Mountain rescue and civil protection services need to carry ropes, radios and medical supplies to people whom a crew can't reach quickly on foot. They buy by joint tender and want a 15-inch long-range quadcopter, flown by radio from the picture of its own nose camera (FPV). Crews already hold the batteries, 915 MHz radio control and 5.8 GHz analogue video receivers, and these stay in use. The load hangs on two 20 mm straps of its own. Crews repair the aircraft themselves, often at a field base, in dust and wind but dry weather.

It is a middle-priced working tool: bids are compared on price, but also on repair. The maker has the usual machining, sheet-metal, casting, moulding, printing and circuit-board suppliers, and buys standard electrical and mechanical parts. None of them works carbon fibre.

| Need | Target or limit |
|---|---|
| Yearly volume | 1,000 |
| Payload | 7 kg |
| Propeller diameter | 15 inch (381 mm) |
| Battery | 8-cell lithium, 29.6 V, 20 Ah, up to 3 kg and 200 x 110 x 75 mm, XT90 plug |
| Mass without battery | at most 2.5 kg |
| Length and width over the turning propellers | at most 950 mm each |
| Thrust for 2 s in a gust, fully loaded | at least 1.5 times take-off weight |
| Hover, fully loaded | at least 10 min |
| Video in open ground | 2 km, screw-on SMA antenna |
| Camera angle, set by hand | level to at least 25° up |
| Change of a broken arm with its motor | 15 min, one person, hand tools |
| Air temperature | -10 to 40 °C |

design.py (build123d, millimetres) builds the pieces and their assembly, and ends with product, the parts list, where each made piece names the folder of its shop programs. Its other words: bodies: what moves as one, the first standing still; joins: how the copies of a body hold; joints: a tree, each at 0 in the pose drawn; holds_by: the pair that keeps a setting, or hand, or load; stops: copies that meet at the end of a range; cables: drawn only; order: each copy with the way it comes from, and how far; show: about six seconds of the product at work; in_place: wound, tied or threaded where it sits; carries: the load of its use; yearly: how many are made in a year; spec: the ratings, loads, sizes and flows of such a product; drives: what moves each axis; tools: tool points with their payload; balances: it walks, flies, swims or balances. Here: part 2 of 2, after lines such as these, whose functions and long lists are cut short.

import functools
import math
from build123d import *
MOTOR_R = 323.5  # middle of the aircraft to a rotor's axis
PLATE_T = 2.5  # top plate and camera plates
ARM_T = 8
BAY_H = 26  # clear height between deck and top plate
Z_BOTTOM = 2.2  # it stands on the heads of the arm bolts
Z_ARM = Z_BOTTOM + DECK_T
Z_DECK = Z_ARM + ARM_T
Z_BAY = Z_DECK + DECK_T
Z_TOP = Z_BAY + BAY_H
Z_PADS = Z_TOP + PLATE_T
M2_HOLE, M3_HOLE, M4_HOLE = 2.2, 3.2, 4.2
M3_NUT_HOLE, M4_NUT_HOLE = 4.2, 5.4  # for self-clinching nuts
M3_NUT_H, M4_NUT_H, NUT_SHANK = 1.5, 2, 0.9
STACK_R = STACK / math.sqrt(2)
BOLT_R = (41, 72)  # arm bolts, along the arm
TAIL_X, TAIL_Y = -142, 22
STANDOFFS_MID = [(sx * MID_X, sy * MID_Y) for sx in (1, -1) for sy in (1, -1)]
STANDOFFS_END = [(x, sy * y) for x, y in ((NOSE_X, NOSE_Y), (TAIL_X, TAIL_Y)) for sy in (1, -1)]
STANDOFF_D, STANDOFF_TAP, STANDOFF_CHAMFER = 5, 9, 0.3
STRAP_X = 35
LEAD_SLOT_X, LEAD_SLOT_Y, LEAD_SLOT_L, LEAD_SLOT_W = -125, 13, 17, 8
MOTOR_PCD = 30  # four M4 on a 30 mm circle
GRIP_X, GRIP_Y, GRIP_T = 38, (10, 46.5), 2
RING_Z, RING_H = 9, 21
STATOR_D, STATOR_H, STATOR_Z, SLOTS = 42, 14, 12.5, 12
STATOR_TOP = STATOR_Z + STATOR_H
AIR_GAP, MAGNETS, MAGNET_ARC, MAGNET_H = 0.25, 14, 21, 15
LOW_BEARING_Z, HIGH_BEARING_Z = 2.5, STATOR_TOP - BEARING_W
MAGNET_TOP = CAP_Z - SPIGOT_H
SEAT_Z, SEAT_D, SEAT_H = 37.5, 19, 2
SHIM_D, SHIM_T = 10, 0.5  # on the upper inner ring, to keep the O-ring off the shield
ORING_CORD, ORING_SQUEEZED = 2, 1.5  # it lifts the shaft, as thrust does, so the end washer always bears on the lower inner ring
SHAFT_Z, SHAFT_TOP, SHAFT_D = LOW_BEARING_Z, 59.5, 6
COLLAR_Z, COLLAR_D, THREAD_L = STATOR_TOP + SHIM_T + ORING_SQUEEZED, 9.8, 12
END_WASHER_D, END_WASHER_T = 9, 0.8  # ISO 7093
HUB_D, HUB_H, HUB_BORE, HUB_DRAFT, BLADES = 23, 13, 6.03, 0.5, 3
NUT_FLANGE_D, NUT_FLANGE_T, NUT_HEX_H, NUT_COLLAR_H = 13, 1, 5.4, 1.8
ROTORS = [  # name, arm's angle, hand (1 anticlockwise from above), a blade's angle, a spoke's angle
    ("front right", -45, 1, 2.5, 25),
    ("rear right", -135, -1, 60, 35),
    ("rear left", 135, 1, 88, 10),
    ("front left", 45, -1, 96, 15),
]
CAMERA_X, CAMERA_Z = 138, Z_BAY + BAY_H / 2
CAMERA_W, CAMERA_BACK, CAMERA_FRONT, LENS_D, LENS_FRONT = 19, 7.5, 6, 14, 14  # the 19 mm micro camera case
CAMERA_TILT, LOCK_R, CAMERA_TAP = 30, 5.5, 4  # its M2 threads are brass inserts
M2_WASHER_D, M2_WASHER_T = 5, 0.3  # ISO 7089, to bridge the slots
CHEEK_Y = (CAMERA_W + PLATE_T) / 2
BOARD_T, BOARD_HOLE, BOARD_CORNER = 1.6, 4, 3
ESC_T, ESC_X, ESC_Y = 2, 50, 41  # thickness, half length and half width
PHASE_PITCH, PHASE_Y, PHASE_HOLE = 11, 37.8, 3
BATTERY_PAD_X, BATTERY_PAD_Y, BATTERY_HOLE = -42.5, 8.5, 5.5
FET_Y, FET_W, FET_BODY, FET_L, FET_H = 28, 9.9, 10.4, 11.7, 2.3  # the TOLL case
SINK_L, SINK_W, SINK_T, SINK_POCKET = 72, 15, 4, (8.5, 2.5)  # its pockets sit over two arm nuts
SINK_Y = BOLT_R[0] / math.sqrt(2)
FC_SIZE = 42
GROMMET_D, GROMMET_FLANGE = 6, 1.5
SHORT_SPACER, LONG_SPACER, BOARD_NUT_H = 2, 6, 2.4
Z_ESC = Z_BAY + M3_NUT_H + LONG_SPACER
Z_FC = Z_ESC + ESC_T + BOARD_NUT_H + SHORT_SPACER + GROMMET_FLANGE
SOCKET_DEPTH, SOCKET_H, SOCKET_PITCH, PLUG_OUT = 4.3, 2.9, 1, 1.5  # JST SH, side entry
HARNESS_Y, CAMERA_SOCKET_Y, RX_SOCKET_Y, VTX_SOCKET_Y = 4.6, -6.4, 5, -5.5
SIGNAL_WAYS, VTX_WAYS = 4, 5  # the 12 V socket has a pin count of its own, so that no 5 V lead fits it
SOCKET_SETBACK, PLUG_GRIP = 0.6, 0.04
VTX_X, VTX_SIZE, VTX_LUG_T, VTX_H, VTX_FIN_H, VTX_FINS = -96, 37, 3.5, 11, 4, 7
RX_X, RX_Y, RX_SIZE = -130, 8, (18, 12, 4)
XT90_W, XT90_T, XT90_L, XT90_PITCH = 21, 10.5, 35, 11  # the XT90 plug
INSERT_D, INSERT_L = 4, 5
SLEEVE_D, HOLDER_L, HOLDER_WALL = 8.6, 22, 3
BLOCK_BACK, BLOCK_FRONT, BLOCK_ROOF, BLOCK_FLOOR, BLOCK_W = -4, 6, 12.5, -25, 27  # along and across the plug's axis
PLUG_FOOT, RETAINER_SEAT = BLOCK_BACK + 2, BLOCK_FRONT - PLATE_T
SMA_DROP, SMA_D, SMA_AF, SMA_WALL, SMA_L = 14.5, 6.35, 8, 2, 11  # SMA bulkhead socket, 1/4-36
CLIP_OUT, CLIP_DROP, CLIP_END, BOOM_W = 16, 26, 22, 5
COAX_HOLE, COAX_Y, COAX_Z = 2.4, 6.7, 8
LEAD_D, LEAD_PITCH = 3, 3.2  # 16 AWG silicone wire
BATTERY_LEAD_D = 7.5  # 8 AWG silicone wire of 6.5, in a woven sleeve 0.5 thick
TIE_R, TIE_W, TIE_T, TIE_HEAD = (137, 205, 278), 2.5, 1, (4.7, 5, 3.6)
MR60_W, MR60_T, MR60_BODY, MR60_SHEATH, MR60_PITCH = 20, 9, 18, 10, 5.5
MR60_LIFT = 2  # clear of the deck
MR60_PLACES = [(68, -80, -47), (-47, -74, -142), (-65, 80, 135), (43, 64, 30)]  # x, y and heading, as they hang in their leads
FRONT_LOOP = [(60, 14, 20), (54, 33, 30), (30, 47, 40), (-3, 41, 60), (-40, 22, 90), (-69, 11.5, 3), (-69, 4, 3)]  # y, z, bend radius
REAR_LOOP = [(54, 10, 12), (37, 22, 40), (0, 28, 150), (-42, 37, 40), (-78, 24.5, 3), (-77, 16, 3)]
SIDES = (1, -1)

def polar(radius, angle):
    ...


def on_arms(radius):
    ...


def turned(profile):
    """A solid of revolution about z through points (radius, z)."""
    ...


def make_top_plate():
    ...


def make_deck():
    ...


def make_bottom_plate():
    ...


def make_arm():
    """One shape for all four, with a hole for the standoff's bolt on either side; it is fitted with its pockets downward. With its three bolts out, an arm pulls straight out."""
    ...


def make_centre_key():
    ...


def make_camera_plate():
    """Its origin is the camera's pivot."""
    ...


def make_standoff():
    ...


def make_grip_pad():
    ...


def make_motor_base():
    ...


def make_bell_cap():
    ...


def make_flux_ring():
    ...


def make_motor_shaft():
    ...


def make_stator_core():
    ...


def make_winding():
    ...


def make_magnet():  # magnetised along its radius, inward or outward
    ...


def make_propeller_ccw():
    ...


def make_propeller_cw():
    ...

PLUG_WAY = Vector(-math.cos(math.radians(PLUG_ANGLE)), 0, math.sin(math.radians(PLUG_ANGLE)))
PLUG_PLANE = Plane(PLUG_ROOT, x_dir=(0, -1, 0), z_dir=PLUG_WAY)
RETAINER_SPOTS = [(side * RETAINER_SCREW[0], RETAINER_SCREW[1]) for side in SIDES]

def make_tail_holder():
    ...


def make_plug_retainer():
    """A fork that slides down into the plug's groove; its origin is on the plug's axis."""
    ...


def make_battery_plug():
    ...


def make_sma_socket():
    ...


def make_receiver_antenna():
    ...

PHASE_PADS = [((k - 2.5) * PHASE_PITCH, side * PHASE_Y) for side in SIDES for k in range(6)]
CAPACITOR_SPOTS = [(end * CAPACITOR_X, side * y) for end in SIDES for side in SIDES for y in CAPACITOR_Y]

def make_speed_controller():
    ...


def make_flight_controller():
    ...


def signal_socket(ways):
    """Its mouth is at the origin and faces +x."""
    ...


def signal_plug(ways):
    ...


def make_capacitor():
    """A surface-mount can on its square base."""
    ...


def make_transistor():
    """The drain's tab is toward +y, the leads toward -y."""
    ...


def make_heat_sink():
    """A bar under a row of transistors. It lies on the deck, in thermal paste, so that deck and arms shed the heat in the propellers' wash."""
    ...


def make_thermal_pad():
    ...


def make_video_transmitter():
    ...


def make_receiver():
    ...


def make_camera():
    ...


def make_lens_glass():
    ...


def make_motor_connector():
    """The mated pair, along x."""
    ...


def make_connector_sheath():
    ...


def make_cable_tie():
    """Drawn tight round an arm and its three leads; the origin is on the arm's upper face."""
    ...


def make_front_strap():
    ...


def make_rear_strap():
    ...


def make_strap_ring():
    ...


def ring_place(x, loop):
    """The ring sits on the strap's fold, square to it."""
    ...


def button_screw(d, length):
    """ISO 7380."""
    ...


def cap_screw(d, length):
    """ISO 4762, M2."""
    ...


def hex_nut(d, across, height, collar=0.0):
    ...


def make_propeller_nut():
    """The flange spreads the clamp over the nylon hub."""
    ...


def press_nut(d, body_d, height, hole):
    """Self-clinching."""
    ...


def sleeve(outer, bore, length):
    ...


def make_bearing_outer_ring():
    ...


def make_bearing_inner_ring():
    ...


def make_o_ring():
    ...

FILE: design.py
def make_grommet():
    """Its origin is on the board's underside."""
    low, high, flange, neck = -GROMMET_FLANGE, BOARD_T + GROMMET_FLANGE, GROMMET_D / 2, BOARD_HOLE / 2
    return turned([(1.5, low), (flange, low), (flange, 0), (neck, 0), (neck, BOARD_T), (flange, BOARD_T), (flange, high), (1.5, high)])


# ================================================================ places
FLIP = Rot(180, 0, 0)
ARMS = [Rot(0, 0, rotor[1]) for rotor in ROTORS]
MOTORS = [arm * Pos(MOTOR_R, 0, Z_DECK) for arm in ARMS]
AXES = [Pos(*spot, Z_DECK) for spot in on_arms(MOTOR_R)]
BELLS = [axis * Rot(0, 0, rotor[4]) for axis, rotor in zip(AXES, ROTORS)]
PROPELLERS = [axis * Pos(0, 0, SEAT_Z) * Rot(0, 0, rotor[3]) for axis, rotor in zip(AXES, ROTORS)]
CONNECTORS = [Pos(x, y, Z_BAY + MR60_LIFT + MR60_T / 2) * Rot(0, 0, heading) for x, y, heading in MR60_PLACES]
STACK_SPOTS = on_arms(STACK_R)
VTX_SPOTS = [(VTX_X + x, y) for x, y in STACK_SPOTS]
Z_VTX = Z_BAY + SHORT_SPACER
HOLDER = Pos(TAIL_X, 0, Z_BAY)
PLUG = HOLDER * Location(PLUG_PLANE)
SMA = PLUG * Pos(0, -SMA_DROP, BLOCK_FRONT - SMA_WALL)
DIPOLE = PLUG * Pos(0, -CLIP_DROP, CLIP_OUT)
RETAINER = PLUG * Pos(0, 0, RETAINER_SEAT)
MAGNET_PLACES = [bell * Pos(0, 0, MAGNET_TOP - MAGNET_H) * Rot(0, 0, 360 * k / MAGNETS) for bell in BELLS for k in range(MAGNETS)]
CAMERA = Pos(CAMERA_X, 0, CAMERA_Z)
CAMERA_CLAMPS = [CAMERA * Pos(x, side * (CAMERA_W / 2 + PLATE_T), 0) * Rot(-90 * side, 0, 0) for side in SIDES for x in (0, -LOCK_R)]
FC_MOUTH = FC_SIZE / 2 - SOCKET_SETBACK
HARNESS_SOCKETS = [Pos(ESC_X - SOCKET_SETBACK, HARNESS_Y, Z_ESC + ESC_T), Pos(FC_MOUTH, HARNESS_Y, Z_FC + BOARD_T)]
CAMERA_SOCKET = Pos(FC_MOUTH, CAMERA_SOCKET_Y, Z_FC + BOARD_T)
RX_SOCKET, VTX_SOCKET = (Pos(-FC_MOUTH, y, Z_FC + BOARD_T) * Rot(0, 0, 180) for y in (RX_SOCKET_Y, VTX_SOCKET_Y))
SIGNAL_SOCKETS = [CAMERA_SOCKET, RX_SOCKET]

if __name__ == "__main__":
    arm, camera_plate, standoff, grip_pad = make_arm(), make_camera_plate(), make_standoff(), make_grip_pad()
    base, cap, flux_ring, shaft = make_motor_base(), make_bell_cap(), make_flux_ring(), make_motor_shaft()
    core, winding, magnet = make_stator_core(), make_winding(), make_magnet()
    outer_ring, inner_ring = make_bearing_outer_ring(), make_bearing_inner_ring()
    o_ring, shim, end_washer = make_o_ring(), sleeve(SHIM_D, SHAFT_D + 0.05, SHIM_T), sleeve(END_WASHER_D, M3_HOLE, END_WASHER_T)
    propeller_ccw, propeller_cw = make_propeller_ccw(), make_propeller_cw()
    m4_screw, camera_screw, insert = button_screw(4, 14), cap_screw(2, 6), turned([(3 / 2, 0), (INSERT_D / 2, 0), (INSERT_D / 2, -INSERT_L), (3 / 2, -INSERT_L)])
    end_screw, plate_screw, vtx_screw, post_bolt, stack_screw = (button_screw(3, length) for length in (6, 8, 10, 20, 35))
    m3_press_nut, m4_press_nut = press_nut(3, 6.3, M3_NUT_H, M3_NUT_HOLE), press_nut(4, 7.9, M4_NUT_H, M4_NUT_HOLE)
    propeller_nut, stack_nut, board_nut = make_propeller_nut(), hex_nut(3, 5.5, 2.4, 1.6), hex_nut(3, 5.5, BOARD_NUT_H)
    short_spacer, long_spacer, grommet = sleeve(6, M3_HOLE, SHORT_SPACER), sleeve(6, M3_HOLE, LONG_SPACER), make_grommet()
    heat_sink, thermal_pad, transistor, capacitor = make_heat_sink(), make_thermal_pad(), make_transistor(), make_capacitor()
    harness_socket, harness_plug, socket, plug = signal_socket(8), signal_plug(8), signal_socket(SIGNAL_WAYS), signal_plug(SIGNAL_WAYS)
    camera_washer = sleeve(M2_WASHER_D, M2_HOLE, M2_WASHER_T)
    connector, sheath, tie, strap_ring = make_motor_connector(), make_connector_sheath(), make_cable_tie(), make_strap_ring()
    assembly = Compound(children=[
        Pos(0, 0, Z_BOTTOM) * make_bottom_plate(),  # Bottom plate-1
        Pos(0, 0, Z_ARM) * make_centre_key(),  # Centre key-1
        *[place * Pos(0, 0, Z_DECK) * FLIP * arm for place in ARMS],  # Arm
        Pos(0, 0, Z_DECK) * make_deck(),  # Deck-1
        Pos(0, 0, Z_TOP) * make_top_plate(),  # Top plate-1
        *[Pos(*spot, Z_BAY) * m4_press_nut for radius in BOLT_R for spot in on_arms(radius)],  # Arm nut
        *[Pos(*spot, Z_BAY) * m3_press_nut for spot in STACK_SPOTS],  # Press nut
        *[Pos(*spot, Z_DECK) * FLIP * m3_press_nut for spot in VTX_SPOTS],  # Press nut
        *[Pos(*spot, Z_BOTTOM) * FLIP * m4_screw for radius in BOLT_R for spot in on_arms(radius)],  # Arm bolt
        *[Pos(*spot, Z_BOTTOM) * FLIP * stack_screw for spot in STACK_SPOTS],  # Stack screw
        *[Pos(*spot, Z_BAY) * standoff for spot in STANDOFFS_MID + STANDOFFS_END],  # Standoff
        *[Pos(*spot, Z_BOTTOM) * FLIP * post_bolt for spot in STANDOFFS_MID],  # Standoff bolt
        *[Pos(*spot, Z_DECK) * FLIP * plate_screw for spot in STANDOFFS_END],  # Plate screw
        *[Pos(*spot, Z_PADS) * plate_screw for spot in STANDOFFS_MID + STANDOFFS_END],  # Plate screw
        *[Pos(end * GRIP_X, side * y, Z_PADS) * grip_pad for end in SIDES for side in SIDES for y in GRIP_Y],  # Grip pad
        Pos(STRAP_X, 0, Z_PADS) * make_front_strap(),  # Front strap-1
        Pos(-STRAP_X, 0, Z_PADS) * make_rear_strap(),  # Rear strap-1
        *[ring_place(x, loop) * strap_ring for x, loop in ((STRAP_X, FRONT_LOOP), (-STRAP_X, REAR_LOOP))],  # Strap ring
        *[place * base for place in MOTORS],  # Motor base
        *[place * Pos(*polar(MOTOR_PCD / 2, 45 + 90 * k), -ARM_T) * FLIP * m4_screw for place in MOTORS for k in range(4)],  # Motor screw
        *[place * Pos(0, 0, STATOR_Z) * core for place in MOTORS],  # Stator core
        *[place * Pos(0, 0, STATOR_Z) * winding for place in MOTORS],  # Winding
        *[place * Pos(0, 0, z) * outer_ring for place in AXES for z in (LOW_BEARING_Z, HIGH_BEARING_Z)],  # Bearing outer ring
        *[place * Pos(0, 0, z) * inner_ring for place in AXES for z in (LOW_BEARING_Z, HIGH_BEARING_Z)],  # Bearing inner ring
        *[place * shaft for place in BELLS],  # Motor shaft
        *[place * cap for place in BELLS],  # Bell cap
        *[place * Pos(0, 0, RING_Z) * flux_ring for place in BELLS],  # Flux ring
        *[place * magnet for place in MAGNET_PLACES[0::2]],  # Magnet
        *[place * magnet for place in MAGNET_PLACES[1::2]],  # Reverse magnet
        *[place * Pos(0, 0, COLLAR_Z - ORING_SQUEEZED / 2) * o_ring for place in AXES],  # O-ring
        *[place * Pos(0, 0, STATOR_TOP) * shim for place in AXES],  # Shim
        *[place * Pos(0, 0, SHAFT_Z - END_WASHER_T) * end_washer for place in AXES],  # Shaft washer
        *[place * Pos(0, 0, SHAFT_Z - END_WASHER_T) * FLIP * end_screw for place in AXES],  # Shaft screw
        *[place * propeller_ccw for place in PROPELLERS[0::2]],  # Propeller CCW
        *[place * propeller_cw for place in PROPELLERS[1::2]],  # Propeller CW
        *[place * Pos(0, 0, HUB_H) * propeller_nut for place in PROPELLERS],  # Propeller nut
        *[Pos(0, side * SINK_Y, Z_BAY) * heat_sink for side in SIDES],  # Heat sink
        *[Pos(0, side * SINK_Y, Z_BAY + SINK_T) * thermal_pad for side in SIDES],  # Thermal pad
        *[Pos(*spot, Z_BAY + M3_NUT_H) * long_spacer for spot in STACK_SPOTS],  # Long spacer
        Pos(0, 0, Z_ESC) * make_speed_controller(),  # Speed controller-1
        *[Pos(x, math.copysign(FET_Y, y), Z_ESC) * Rot(0, 0, 180 * (y > 0)) * FLIP * transistor for x, y in PHASE_PADS],  # Transistor
        *[Pos(*spot, Z_ESC + ESC_T) * capacitor for spot in CAPACITOR_SPOTS],  # Capacitor
        *[Pos(*spot, Z_ESC + ESC_T) * board_nut for spot in STACK_SPOTS],  # Board nut
        *[Pos(*spot, Z_ESC + ESC_T + BOARD_NUT_H) * short_spacer for spot in STACK_SPOTS],  # Short spacer
        *[Pos(*spot, Z_BAY) * short_spacer for spot in VTX_SPOTS],  # Short spacer
        Pos(0, 0, Z_FC) * make_flight_controller(),  # Flight controller-1
        *[Pos(*spot, Z_FC) * grommet for spot in STACK_SPOTS],  # Grommet
        *[Pos(*spot, Z_FC + BOARD_T + GROMMET_FLANGE) * stack_nut for spot in STACK_SPOTS],  # Stack nut
        *[place * harness_socket for place in HARNESS_SOCKETS],  # Harness socket
        *[place * harness_plug for place in HARNESS_SOCKETS],  # Harness plug
        *[place * socket for place in SIGNAL_SOCKETS],  # Signal socket
        *[place * plug for place in SIGNAL_SOCKETS],  # Signal plug
        VTX_SOCKET * signal_socket(VTX_WAYS),  # Transmitter socket-1
        VTX_SOCKET * signal_plug(VTX_WAYS),  # Transmitter plug-1
        Pos(VTX_X, 0, Z_VTX) * make_video_transmitter(),  # Video transmitter-1
        *[Pos(*spot, Z_VTX + VTX_LUG_T) * vtx_screw for spot in VTX_SPOTS],  # Transmitter screw
        Pos(RX_X, RX_Y, Z_BAY) * make_receiver(),  # Receiver-1
        *[CAMERA * Pos(0, side * CHEEK_Y, 0) * Rot(90, 0, 0) * camera_plate for side in SIDES],  # Camera plate
        CAMERA * make_camera(),  # Camera-1
        CAMERA * Pos(LENS_FRONT, 0, 0) * make_lens_glass(),  # Camera lens-1
        *[place * camera_washer for place in CAMERA_CLAMPS],  # Camera washer
        *[place * Pos(0, 0, M2_WASHER_T) * camera_screw for place in CAMERA_CLAMPS],  # Camera screw
        HOLDER * make_tail_holder(),  # Tail holder-1
        PLUG * Pos(0, 0, PLUG_FOOT) * make_battery_plug(),  # Battery plug-1
        RETAINER * make_plug_retainer(),  # Plug retainer-1
        *[RETAINER * Pos(spot) * insert for spot in RETAINER_SPOTS],  # Insert
        *[RETAINER * Pos(*spot, PLATE_T) * plate_screw for spot in RETAINER_SPOTS],  # Retainer screw
        SMA * make_sma_socket(),  # SMA socket-1
        SMA * Pos(0, 0, SMA_WALL) * hex_nut(SMA_D, SMA_AF, 1.8),  # SMA nut-1
        DIPOLE * make_receiver_antenna(),  # Receiver antenna-1
        *[place * connector for place in CONNECTORS],  # Motor connector
        *[place * Rot(0, 0, turn) * sheath for place in CONNECTORS for turn in (0, 180)],  # Connector sheath
        *[place * Pos(radius, 0, Z_DECK) * tie for place in ARMS for radius in TIE_R],  # Cable tie
    ])


# ================================================================ product
def copies(name, first, last=None):
    return [f"{name}-{k}" for k in range(first, (last or first) + 1)]


def share(name, k, each):
    """The copies of a piece that belong to rotor k (1 to 4)."""
    return copies(name, (k - 1) * each + 1, k * each)


def magnets_of(k):
    return share("Magnet", k, MAGNETS // 2) + share("Reverse magnet", k, MAGNETS // 2)


def propeller_of(k):
    return f"Propeller {'CCW' if ROTORS[k - 1][2] > 0 else 'CW'}-{(k + 1) // 2}"


def way(place, point, direction, body="frame"):
    """A point of a cable and its direction there, given in the coordinates of a place."""
    at = (place * Pos(point)).position
    ahead = (place * Pos(Vector(point) + Vector(direction).normalized())).position - at
    return [body, [round(v, 2) for v in at], [round(v, 3) for v in ahead]]


HERE = Location()
FOUR = range(1, 5)
UP, DOWN, FORE, AFT = [0, 0, 1], [0, 0, -1], [1, 0, 0], [-1, 0, 0]


def motor_leads(k):
    """Three leads from the winding along the arm to the connector, and three from there to the speed controller's pads."""
    arm, connector, half = ARMS[k], CONNECTORS[k], MR60_BODY / 2
    fore, side = (math.copysign(1, v) for v in polar(1, ROTORS[k][1]))
    lying, leads = Z_DECK + LEAD_D / 2 + 0.05, []
    for n in (-1, 0, 1):
        y, cup = n * LEAD_PITCH, n * MR60_PITCH
        run = [way(MOTORS[k], (-14.5, y, 8.6), (-0.6, 0, -0.8)), way(arm, (MOTOR_R - 30, y, lying), AFT), way(arm, (TIE_R[2], y, lying), AFT)]
        for outer, inner in ((TIE_R[2], TIE_R[1]), (TIE_R[1], TIE_R[0])):
            run += [way(arm, ((outer + inner) / 2, y, lying + 2), AFT), way(arm, (inner, y, lying), AFT)]
        leads.append(run + [way(connector, (half + MR60_SHEATH, cup, 0), AFT), way(connector, (half, cup, 0), AFT)])
        pad = (fore * PHASE_PITCH * (1.5 - n * fore * side), side * PHASE_Y, Z_ESC + ESC_T + LEAD_D / 2)
        leads.append([way(connector, (-half, cup, 0), AFT), way(connector, (-half - MR60_SHEATH, cup, 0), AFT), way(HERE, pad, (-0.3 * fore, -side, 0))])
    return [{"d": LEAD_D, "finish": "black rubber", "through": lead} for lead in leads]


def battery_lead(side, finish):
    over = Z_VTX + VTX_H + BATTERY_LEAD_D / 2 + 1
    return {"d": BATTERY_LEAD_D, "finish": finish, "through": [
        way(PLUG, (-side * XT90_PITCH / 2, 0, PLUG_FOOT), DOWN), way(HERE, (-140, side * 8.5, over - 1.5), (1, side * 0.3, 0)), way(HERE, (VTX_X - 18, side * LEAD_SLOT_Y, over), FORE),
        way(HERE, (VTX_X + 18, side * LEAD_SLOT_Y, over), FORE), way(HERE, (BATTERY_PAD_X, side * BATTERY_PAD_Y, Z_ESC + ESC_T + BATTERY_LEAD_D / 2), (1, 0, -0.1))]}


def plugged(place, pin, ways, out=True):
    return way(place, (PLUG_OUT, (pin - (ways - 1) / 2) * SOCKET_PITCH, SOCKET_H / 2), FORE if out else AFT)


def signal_leads():
    wires = []
    for pin, colour in enumerate(("red", "black", "yellow", "white", "white", "white", "white", "green")):  # harness
        y = HARNESS_Y + (pin - 3.5) * SOCKET_PITCH
        wires.append((colour, [plugged(HARNESS_SOCKETS[0], pin, 8), way(HERE, (ESC_X + 6, y, Z_FC - 0.7), UP), way(HERE, (ESC_X + 1, y, Z_FC + BOARD_T + SOCKET_H / 2), AFT), plugged(HARNESS_SOCKETS[1], pin, 8, False)]))
    for pin, colour in enumerate(("red", "black", "yellow")):  # camera
        y = pin - 1
        wires.append((colour, [plugged(CAMERA_SOCKET, pin, SIGNAL_WAYS), way(HERE, (60, y - 14, 29), (1, -0.3, -0.2)), way(HERE, (92, y - 24, 20.5), FORE), way(HERE, (112, y - 5, 26), (0.8, 0.6, 0.2)), way(CAMERA, (-CAMERA_BACK, y, 4), FORE, "camera")]))
    for pin, colour in enumerate(("red", "black", "yellow", "green")):
        y, vtx_y = 1.5 - pin, VTX_SOCKET_Y + ((VTX_WAYS - 1) / 2 - pin) * SOCKET_PITCH
        wires.append((colour, [plugged(VTX_SOCKET, pin, VTX_WAYS), way(HERE, (-62, vtx_y, 33.5), AFT), way(HERE, (-71, vtx_y, 27), (-0.3, 0, -1)), way(HERE, (VTX_X + VTX_SIZE / 2, vtx_y, Z_VTX + 4), AFT)]))
        wires.append((colour, [plugged(RX_SOCKET, pin, SIGNAL_WAYS), way(HERE, (-62, y + RX_SOCKET_Y, 33.5), AFT), way(HERE, (VTX_X - 16, y + RX_SOCKET_Y, 31), AFT), way(HERE, (RX_X + 6, y + RX_Y, Z_BAY + RX_SIZE[2]), DOWN)]))
    return [{"d": 0.9, "finish": f"{colour} plastic", "through": through} for colour, through in wires]


COAXES = [
    {"d": 1.8, "finish": "black rubber", "through": [way(HERE, (VTX_X - VTX_SIZE / 2, -4, Z_VTX + 4), AFT), way(HERE, (-140, -3, Z_BAY + 3), AFT), way(SMA, (0, 0, -7), UP)]},
    {"d": 1.2, "finish": "black rubber", "through": [way(HERE, (RX_X - RX_SIZE[0] / 2, COAX_Y, Z_BAY + 2), AFT), way(HOLDER, (-HOLDER_L + 5, COAX_Y, COAX_Z), AFT), way(HOLDER, (-HOLDER_L - 13, COAX_Y, COAX_Z), AFT), way(DIPOLE, (-2, 0, -3), (0.5, 0, 1))]},
]


def arm_steps(k):
    """An arm slides between the plates up to the key, and they carry it while its bolts go in."""
    return [
        {"put": [f"Arm-{k}"], "from": [*(round(v, 4) for v in polar(1, ROTORS[k - 1][1])), 0], "travel": 75},
        {"put": [f"Arm bolt-{k}", f"Arm bolt-{k + 4}"], "from": DOWN, "travel": 16},
    ]


def motor_steps(k):
    outer, inner = share("Bearing outer ring", k, 2), share("Bearing inner ring", k, 2)
    return [
        {"group": f"bell {k}", "steps": [
            {"put": [f"Bell cap-{k}"]},
            {"put": [f"Motor shaft-{k}"], "from": DOWN, "travel": 35},
            {"put": [f"Flux ring-{k}"], "from": DOWN, "travel": 30},
            {"put": magnets_of(k), "from": DOWN, "travel": 28},  # into the cap's comb; when the glue has set, the bell is balanced to G2.5 with putty, which isn't drawn
            {"put": [f"O-ring-{k}"], "from": DOWN, "travel": 30}]},
        {"group": f"motor {k}", "steps": [
            {"put": [f"Motor base-{k}"]},
            {"put": [outer[0], inner[0]], "from": DOWN, "travel": 10},
            {"put": [outer[1], inner[1]], "from": UP, "travel": 10},
            {"put": [f"Stator core-{k}", f"Winding-{k}"], "from": UP, "travel": 20},
            {"put": [f"Shim-{k}"], "from": UP, "travel": 6},
            {"put": [f"@bell {k}"], "from": UP, "travel": 32},
            {"put": [f"Shaft washer-{k}"], "from": DOWN, "travel": 6},
            {"put": [f"Shaft screw-{k}"], "from": DOWN, "travel": 10}]},
        {"put": [f"@motor {k}"], "from": UP, "travel": 20},
        {"put": share("Motor screw", k, 4), "from": DOWN, "travel": 16},
    ]


def made(folder, material, finish, **more):
    return {"folder": folder, "material": material, "finish": finish, **more}


def bought(name, finish, material, grams, **more):
    return {"bought": name, "finish": finish, "material": material, "grams": grams, **more}


def thread(male, d, pitch, start, end):
    return {"male": male, "d": d, "pitch": pitch, "from": list(start), "to": list(end)}


ARM_ALLOY, PLATE_ALLOY = "aluminium 7075-T6", "aluminium 6061-T6"
LAMINATE = "phenolic laminate"
BLADE_NYLON = "PA6-GF30"
CARBON, ANODISED, BLACK_STEEL = "#47484a plastic", "#47484a anodised", "blackened steel"
STATOR = "wound stator 4214 for a brushless outrunner motor, 12 slots, 400 KV, 33.6 V 60 A"
CAMERA_UNIT = "FPV micro camera 19 mm, 1500 lines, 165 degree lens, 5 V 0.6 W"
MR60 = "MR60 three-pole motor connector, mated pair with sheaths, 60 A peak"
STRAP = "hook-and-loop battery strap 20 x 500 with steel ring"  # 400 round the pack and under the plate, 100 to fold back
MAGNET = "arc magnet N45SH, 1.5 x 8 x 15, nickel plated, {} pole inside"
PLUG_OUTWARD = [round(v, 4) for v in PLUG_WAY]
THRUST, PAYLOAD_KG, BATTERY_KG = 55, 7, 2.9
FC_SOCKETS = ["Harness socket-2", *copies("Signal socket", 1, 2), "Transmitter socket-1"]
THREAD_LOCKED = [
    *((f"Shaft screw-{k}", f"Motor shaft-{k}") for k in FOUR),
    *((screw, f"Motor base-{k}") for k in FOUR for screw in share("Motor screw", k, 4)),
    *((screw, "Camera-1") for screw in copies("Camera screw", 1, 4)),
    *zip(copies("Arm bolt", 1, 8), copies("Arm nut", 1, 8)),
    *zip(copies("Board nut", 1, 4), copies("Stack screw", 1, 4)),
    *zip(copies("Stack screw", 1, 4) + copies("Transmitter screw", 1, 4), copies("Press nut", 1, 8)),
    *zip(copies("Standoff bolt", 1, 4) + copies("Plate screw", 1, 12), 2 * copies("Standoff", 1, 8)),
]

product = {
    "name": "15-inch long-range FPV quadcopter",
    "yearly": 1000,
    "pieces": {
        "Bottom plate": made("bottom_plate", PLATE_ALLOY, ANODISED),
        "Centre key": made("centre_key", ARM_ALLOY, ANODISED),
        "Arm": made("arm", ARM_ALLOY, ANODISED),
        "Deck": made("deck", PLATE_ALLOY, ANODISED),
        "Top plate": made("top_plate", LAMINATE, "#646566 plastic"),
        "Camera plate": made("camera_plate", LAMINATE, CARBON),
        "Standoff": made("standoff", "aluminium 6061-T6", "black anodised", threads=[thread(False, 3, 0.5, (0, 0, 0), (0, 0, STANDOFF_TAP)), thread(False, 3, 0.5, (0, 0, BAY_H), (0, 0, BAY_H - STANDOFF_TAP))]),
        "Grip pad": made("grip_pad", "rubber EPDM", "black rubber"),
        "Motor base": made("motor_base", "aluminium 6061-T6", "aluminium"),
        "Bell cap": made("bell_cap", "aluminium 6061-T6", "aluminium"),
        "Flux ring": made("flux_ring", "mild steel S235", "#4b4c4f paint"),
        "Motor shaft": made("motor_shaft", "stainless steel 420", "stainless steel"),
        "Propeller CCW": made("propeller_ccw", BLADE_NYLON, "#595b5e plastic"),
        "Propeller CW": made("propeller_cw", BLADE_NYLON, "#595b5e plastic"),
        "Tail holder": made("tail_holder", "PA12", "#2c2d30 plastic"),
        "Plug retainer": made("plug_retainer", LAMINATE, CARBON),
        "Heat sink": made("heat_sink", PLATE_ALLOY, "black anodised"),
        "Speed controller": made("speed_controller", "FR4", "black plastic"),
        "Flight controller": made("flight_controller", "FR4", "black plastic"),
        "Stator core": bought(STATOR, "#55703c paint", "silicon steel", 67),
        "Winding": bought(STATOR, "copper", "copper", 52),
        "Magnet": bought(MAGNET.format("north"), "nickel", "neodymium", 1.38),
        "Reverse magnet": bought(MAGNET.format("south"), "nickel", "neodymium", 1.38),
        "Bearing outer ring": {"bought": "BEARING 686"},
        "Bearing inner ring": {"bought": "BEARING 686"},
        "O-ring": {"bought": "ORING 6x2"},
        "Shim": bought("shim ring 6 x 10 x 0.5, stainless steel", "stainless steel", "steel", 0.2),
        "Shaft washer": bought("large or penny washer ISO7093 M3, 9 x 0.8, zinc steel", "zinc steel", "steel", 0.35),
        "Shaft screw": {"bought": "ISO7380 M3x6", "finish": BLACK_STEEL},
        "Motor screw": {"bought": "ISO7380 M4x14", "finish": BLACK_STEEL},
        "Propeller nut": bought("flanged nylon-insert lock nut M6, low form", BLACK_STEEL, "steel", 2.8, threads=[thread(False, SHAFT_D, 1, (0, 0, 0), (0, 0, NUT_HEX_H + NUT_COLLAR_H))]),
        "Arm bolt": {"bought": "ISO7380 M4x14", "finish": BLACK_STEEL},
        "Arm nut": {"bought": "CLINCH M4"},
        "Press nut": {"bought": "CLINCH M3"},
        "Stack screw": {"bought": "ISO7380 M3x35", "finish": BLACK_STEEL},
        "Board nut": {"bought": "ISO4032 M3", "finish": BLACK_STEEL},
        "Insert": {"bought": "INSERT M3x5"},
        "Retainer screw": {"bought": "ISO7380 M3x8", "finish": BLACK_STEEL},
        "Stack nut": {"bought": "ISO10511 M3", "finish": BLACK_STEEL},
        "Standoff bolt": {"bought": "ISO7380 M3x20", "finish": BLACK_STEEL},
        "Plate screw": {"bought": "ISO7380 M3x8", "finish": BLACK_STEEL},
        "Transmitter screw": {"bought": "ISO7380 M3x10", "finish": BLACK_STEEL},
        "Camera screw": {"bought": "ISO4762 M2x6", "finish": BLACK_STEEL},
        "Camera washer": {"bought": "ISO7089 M2", "finish": BLACK_STEEL},
        "Short spacer": bought("round spacer M3 x 2, bore 3.2, outside 6, nylon", "black plastic", "pa6", 0.05),
        "Long spacer": bought("aluminium round spacer M3 x 6, plain, outside 6", "aluminium", "aluminium", 0.33),
        "Grommet": bought("silicone damping grommet M3 for a 4 mm hole, 1.6 mm board", "black rubber", "silicone", 0.1),
        "Harness socket": bought("JST SH socket, 8 way, side entry", "white plastic", "pa6", 0.15),
        "Harness plug": bought("JST SH keyed plug, 8 way", "white plastic", "pa6", 0.08),
        "Signal socket": bought("JST SH socket, 4 way, side entry", "white plastic", "pa6", 0.1),
        "Signal plug": bought("JST SH keyed plug, 4 way", "white plastic", "pa6", 0.05),
        "Transmitter socket": bought("JST SH socket, 5 way, side entry", "white plastic", "pa6", 0.11),
        "Transmitter plug": bought("JST SH keyed plug, 5 way", "white plastic", "pa6", 0.06),
        "Capacitor": bought("hybrid polymer capacitor 180 uF 50 V, 12 milliohms, 4.6 A ripple, surface mount, 10 x 12.5", "aluminium", "aluminium", 1.6),
        "Transistor": bought("power transistor IPT012N08N5, 80 V 300 A, TOLL case", "black plastic", "plastic", 0.8),
        "Thermal pad": bought("thermal gap pad 66 x 10 x 1.5, 6 W/mK, soft silicone", "#8d9299 rubber", "silicone", 3),
        "Video transmitter": bought("video transmitter 5.8 GHz 3 W with heat sink, 12 V 10 W, 30.5 x 30.5", "black anodised", "aluminium", 24),
        "Receiver": bought("radio receiver 915 MHz, sleeved, 5 V 0.5 W", "black plastic", "plastic", 1.5),
        "Receiver antenna": bought("T dipole antenna 915 MHz", "black plastic", "plastic", 3),
        "Camera": bought(CAMERA_UNIT, "black plastic", "plastic", 8, threads=[thread(False, 2, 0.4, (x, side * CAMERA_W / 2, 0), (x, side * (CAMERA_W / 2 - CAMERA_TAP), 0)) for x in (0, -LOCK_R) for side in SIDES]),
        "Camera lens": bought(CAMERA_UNIT, "#2a3038 plastic", "glass", 0.2),
        "Battery plug": bought("XT90 battery plug, male, 90 A", "#efe04e plastic", "pa6", 8),
        "SMA socket": bought("SMA bulkhead socket with coaxial tail", "brass", "brass", 3, threads=[thread(True, SMA_D, 0.706, (0, 0, 0), (0, 0, SMA_L))]),
        "SMA nut": bought("SMA panel nut 1/4-36", "brass", "brass", 0.4, threads=[thread(False, SMA_D, 0.706, (0, 0, 0), (0, 0, 1.8))]),
        "Motor connector": bought(MR60, "#efdc46 plastic", "pa6", 9),
        "Connector sheath": bought(MR60, "#85878b plastic", "pa6", 1),
        "Cable tie": bought("cable tie 2.5 x 100, nylon, 80 N", "black plastic", "pa66", 0.3, flexible=True),
        "Front strap": bought(STRAP, "#323236 fabric", "fabric", 9, flexible=True),
        "Rear strap": bought(STRAP, "#323236 fabric", "fabric", 9, flexible=True),
        "Strap ring": bought(STRAP, BLACK_STEEL, "steel", 0.8),
    },
    "bodies": {
        "frame": ["Deck-1"],
        **{f"{ROTORS[k - 1][0]} rotor": [
            *(f"{name}-{k}" for name in ("Motor shaft", "Bell cap", "Flux ring", "O-ring", "Shim", "Shaft washer", "Shaft screw", "Propeller nut")),
            propeller_of(k), *magnets_of(k), *share("Bearing inner ring", k, 2)] for k in FOUR},
        "camera": ["Camera-1", "Camera lens-1", *copies("Camera washer", 1, 4), *copies("Camera screw", 1, 4)],
    },

    "joins": [
        *([nut, "Deck-1", "press"] for nut in copies("Arm nut", 1, 8) + copies("Press nut", 1, 8)),
        *([screw, holder, "glue"] for screw, holder in THREAD_LOCKED),  # removable thread lock
        *([pad, "Top plate-1", "glue"] for pad in copies("Grip pad", 1, 8)),
        *([f"Stator core-{k}", f"Motor base-{k}", "glue"] for k in FOUR),
        *([ring, f"Motor base-{k}", "press"] for k in FOUR for ring in share("Bearing outer ring", k, 2)),
        *([f"Motor shaft-{k}", f"Bell cap-{k}", "press"] for k in FOUR),
        *([f"Flux ring-{k}", f"Bell cap-{k}", "press"] for k in FOUR),
        *([magnet, f"Flux ring-{k}", "glue"] for k in FOUR for magnet in magnets_of(k)),
        *([tie, f"Arm-{k}", "tie"] for k in FOUR for tie in share("Cable tie", k, len(TIE_R))),
        ["Harness socket-1", "Speed controller-1", "solder"],
        *([socket, "Flight controller-1", "solder"] for socket in FC_SOCKETS),
        *([f"Harness plug-{k}", f"Harness socket-{k}", "press"] for k in (1, 2)),  # held by its friction lock and pulled by hand
        *([f"Signal plug-{k}", f"Signal socket-{k}", "press"] for k in (1, 2)),  # held by its friction lock and pulled by hand
        ["Transmitter plug-1", "Transmitter socket-1", "press"],  # held by its friction lock and pulled by hand
        *([part, "Speed controller-1", "solder"] for part in copies("Capacitor", 1, len(CAPACITOR_SPOTS)) + copies("Transistor", 1, len(PHASE_PADS))),
        *([f"Thermal pad-{k}", f"Heat sink-{k}", "glue"] for k in (1, 2)),  # by its tacky face
        ["Receiver-1", "Deck-1", "glue"],  # foam tape
        ["Camera lens-1", "Camera-1", "glue"],  # the front glass comes mounted in the bought camera
        *([insert, "Tail holder-1", "press"] for insert in copies("Insert", 1, 2)),
        *(["Tail holder-1", standoff, "press"] for standoff in copies("Standoff", 7, 8)),
        ["Receiver antenna-1", "Tail holder-1", "snap"],
        *([strap, "Top plate-1", "tie"] for strap in ("Front strap-1", "Rear strap-1")),  # threaded through two slots and closed on itself by hook and loop
    ],
    "joints": [
        *({"name": name, "type": "hinge", "on": "frame", "moves": f"{name} rotor", "at": [*polar(MOTOR_R, angle), Z_DECK + STATOR_Z], "axis": UP} for name, angle, *_ in ROTORS),
        {"name": "camera tilt", "type": "hinge", "on": "frame", "moves": "camera", "at": [CAMERA_X, 0, CAMERA_Z], "axis": [0, -1, 0], "range": [0, CAMERA_TILT], "holds_by": ["Camera washer-1", "Camera plate-1"]},  # set with its four screws slackened
    ],
    "stops": [{"joint": "camera tilt", "at": end, "between": ["Camera screw-2", "Camera plate-1"]} for end in (0, CAMERA_TILT)],
    # 400 rpm/V gives 0.024 N m/A: 38 A rated, and 58 A at the limit that each channel's shunt and comparator set, which turns the propeller at 7,500 rpm.
    # A hover with battery and payload takes 0.73 N m at 5,500 rpm; peak thrust is 1.9 times that weight.
    "drives": [{"joint": ROTORS[k - 1][0], "by": [f"Stator core-{k}", f"Flux ring-{k}"], "rated": 0.9, "peak": 1.4, "speed": 45000, "brake": False} for k in FOUR],
    "tools": [{"on": "Bottom plate-1", "at": [0, 0, Z_BOTTOM], "payload_kg": PAYLOAD_KG}],  # the load comes with two straps of its own, which pass through this plate's slots
    "balances": True,
    # Battery rail: 8-cell pack, 29.6 V (33.6 V full); 20 A in a hover, 70 A with full payload, 190 A with all four channels at their limit.
    # The flight controller reads that current, and after 3 s holds it to the plug's 90 A; such a burst warms plug and leads by some 15 K.
    # It comes in by the XT90 plug and two sleeved 8 AWG leads to the speed controller, with its surge diode. Like the pack, it has no fuse.
    # Eight capacitors there share the ripple: 3.8 A each in a loaded hover, 4.6 A at rated torque. The board then loses 23 W and 34 W, and rises some 30 K and 40 K.
    # Motors: one channel of the speed controller each; three 16 AWG leads through an MR60 connector. They have no brake or encoder: the channel reads back-EMF.
    # Harness, eight wires: battery rail (0.4 A, behind a 1 A fuse), ground, current signal, four throttle signals and telemetry, to the flight controller.
    # 12 V, 1 A, from the flight controller: video transmitter, on a four-wire lead with a five-way plug; its coaxial tail ends at the SMA socket.
    # 5 V, 1 A, from the flight controller: camera on a three-wire lead, receiver on a four-wire lead; the receiver's coaxial tail ends at the dipole.
    # 3.3 V, 0.3 A, on the flight controller: processor, gyroscope, barometer, text overlay. There is no stop button: the radio disarms, and the plug isolates.
    "cables": [*(lead for k in range(4) for lead in motor_leads(k)), battery_lead(-1, "red fabric"), battery_lead(1, "black fabric"), *signal_leads(), *COAXES],
    "order": [
        {"put": ["Deck-1"]},
        {"put": copies("Arm nut", 1, 8) + copies("Press nut", 1, 4), "from": UP, "travel": 7},
        {"put": copies("Press nut", 5, 8), "from": DOWN, "travel": 7},
        {"put": ["Centre key-1"], "from": DOWN, "travel": 12},  # the frame is built on its back, its plates on a pin through their centre holes
        {"put": ["Bottom plate-1"], "from": DOWN, "travel": 12},
        {"put": copies("Stack screw", 1, 4), "from": DOWN, "travel": 37},  # left slack until the arms are in
        *(step for k in FOUR for step in arm_steps(k)),
        *(step for k in FOUR for step in motor_steps(k)),
        *(step for k in (1, 2) for step in (
            {"put": [f"Heat sink-{k}"], "from": UP, "travel": 8},
            {"put": [f"Thermal pad-{k}"], "from": UP, "travel": 8})),
        {"put": copies("Long spacer", 1, 4), "from": UP, "travel": 24},
        {"group": "speed controller", "steps": [
            {"put": ["Speed controller-1"]},
            {"put": copies("Transistor", 1, len(PHASE_PADS)), "from": DOWN, "travel": 5},
            {"put": ["Harness socket-1", *copies("Capacitor", 1, len(CAPACITOR_SPOTS))], "from": UP, "travel": 5}]},
        {"put": ["@speed controller"], "from": UP, "travel": 26},
        {"put": copies("Board nut", 1, 4), "from": UP, "travel": 16},
        {"put": copies("Short spacer", 1, 8), "from": UP, "travel": 16},
        {"group": "flight controller", "steps": [
            {"put": ["Flight controller-1"]},
            {"put": FC_SOCKETS, "from": UP, "travel": 5},
            {"put": copies("Grommet", 1, 4), "from": UP, "travel": 6}]},
        {"put": ["@flight controller"], "from": UP, "travel": 12},
        {"put": copies("Stack nut", 1, 4), "from": UP, "travel": 8},
        {"put": ["Video transmitter-1"], "from": UP, "travel": 20},
        {"put": copies("Transmitter screw", 1, 4), "from": UP, "travel": 20},
        {"put": ["Receiver-1"], "from": UP, "travel": 20},
        {"put": ["Harness plug-1", "Harness plug-2", "Signal plug-1"], "from": FORE, "travel": 6},
        {"put": ["Signal plug-2", "Transmitter plug-1"], "from": AFT, "travel": 6},
        {"put": copies("Standoff bolt", 1, 4), "from": DOWN, "travel": 22},
        {"put": copies("Plate screw", 1, 4), "from": DOWN, "travel": 14},
        {"put": copies("Standoff", 1, 8), "from": UP, "travel": 10},  # each is spun on its screw
        {"group": "camera", "steps": [
            {"put": ["Camera-1", "Camera lens-1"]},
            {"put": ["Camera plate-1"], "from": [0, 1, 0], "travel": 5},
            {"put": ["Camera plate-2"], "from": [0, -1, 0], "travel": 5},
            {"put": copies("Camera washer", 1, 2), "from": [0, 1, 0], "travel": 3},
            {"put": copies("Camera washer", 3, 4), "from": [0, -1, 0], "travel": 3},
            {"put": copies("Camera screw", 1, 2), "from": [0, 1, 0], "travel": 8},
            {"put": copies("Camera screw", 3, 4), "from": [0, -1, 0], "travel": 8}]},
        {"put": ["@camera"], "from": UP, "travel": 30},
        {"group": "tail", "steps": [
            {"put": ["Tail holder-1"]},
            {"put": ["SMA socket-1"], "from": [-v for v in PLUG_OUTWARD], "travel": 30},
            {"put": ["SMA nut-1"], "from": PLUG_OUTWARD, "travel": 18},
            {"put": copies("Insert", 1, 2), "from": PLUG_OUTWARD, "travel": 10},
            {"put": ["Battery plug-1"], "from": PLUG_OUTWARD, "travel": 12},
            {"put": ["Plug retainer-1"], "from": [round(v, 4) for v in PLUG_PLANE.y_dir], "travel": 20},
            {"put": copies("Retainer screw", 1, 2), "from": PLUG_OUTWARD, "travel": 10},
            {"put": ["Receiver antenna-1"], "from": PLUG_OUTWARD, "travel": 10}]},
        {"put": ["@tail"], "from": UP, "travel": 28},
        *({"put": [f"Motor connector-{k}", *share("Connector sheath", k, 2)], "from": UP, "travel": 28} for k in FOUR),  # each half comes soldered to its leads and is plugged by hand
        {"put": copies("Cable tie", 1, 4 * len(TIE_R)), "in_place": "tied"},
        {"group": "top", "steps": [
            {"put": ["Top plate-1"]},
            {"put": copies("Grip pad", 1, 8), "from": UP, "travel": 5},
            {"put": ["Front strap-1", "Strap ring-1"], "in_place": "threaded"},
            {"put": ["Rear strap-1", "Strap ring-2"], "in_place": "threaded"}]},
        {"put": ["@top"], "from": UP, "travel": 15},
        {"put": copies("Plate screw", 5, 12), "from": UP, "travel": 10},
        {"put": [propeller_of(k) for k in FOUR], "from": UP, "travel": 25},
        {"put": copies("Propeller nut", 1, 4), "from": UP, "travel": 12},
    ],
    "show": [
        {"move": {"camera tilt": 25}, "seconds": 1},
        {"move": {name: hand * 720 for name, _, hand, *_ in ROTORS}, "seconds": 1.5},
        {"move": {name: hand * 4320 for name, _, hand, *_ in ROTORS}, "seconds": 3.5, "steady": True},
    ],
    "carries": [{"on": copies("Grip pad", 1, 8), "newtons": round(9.81 * BATTERY_KG)}, {"on": ["Bottom plate-1"], "newtons": round(9.81 * PAYLOAD_KG)}],
    "spec": {
        "grams": 2080,
        "volts": 29.6,
        "loads": [{"on": f"Motor base-{k}", "newtons": THRUST, "way": UP} for k in FOUR],
        "mates": [["Motor base-1", "PCD 30"], ["Flight controller-1", "holes 30.5"]],
    },
}
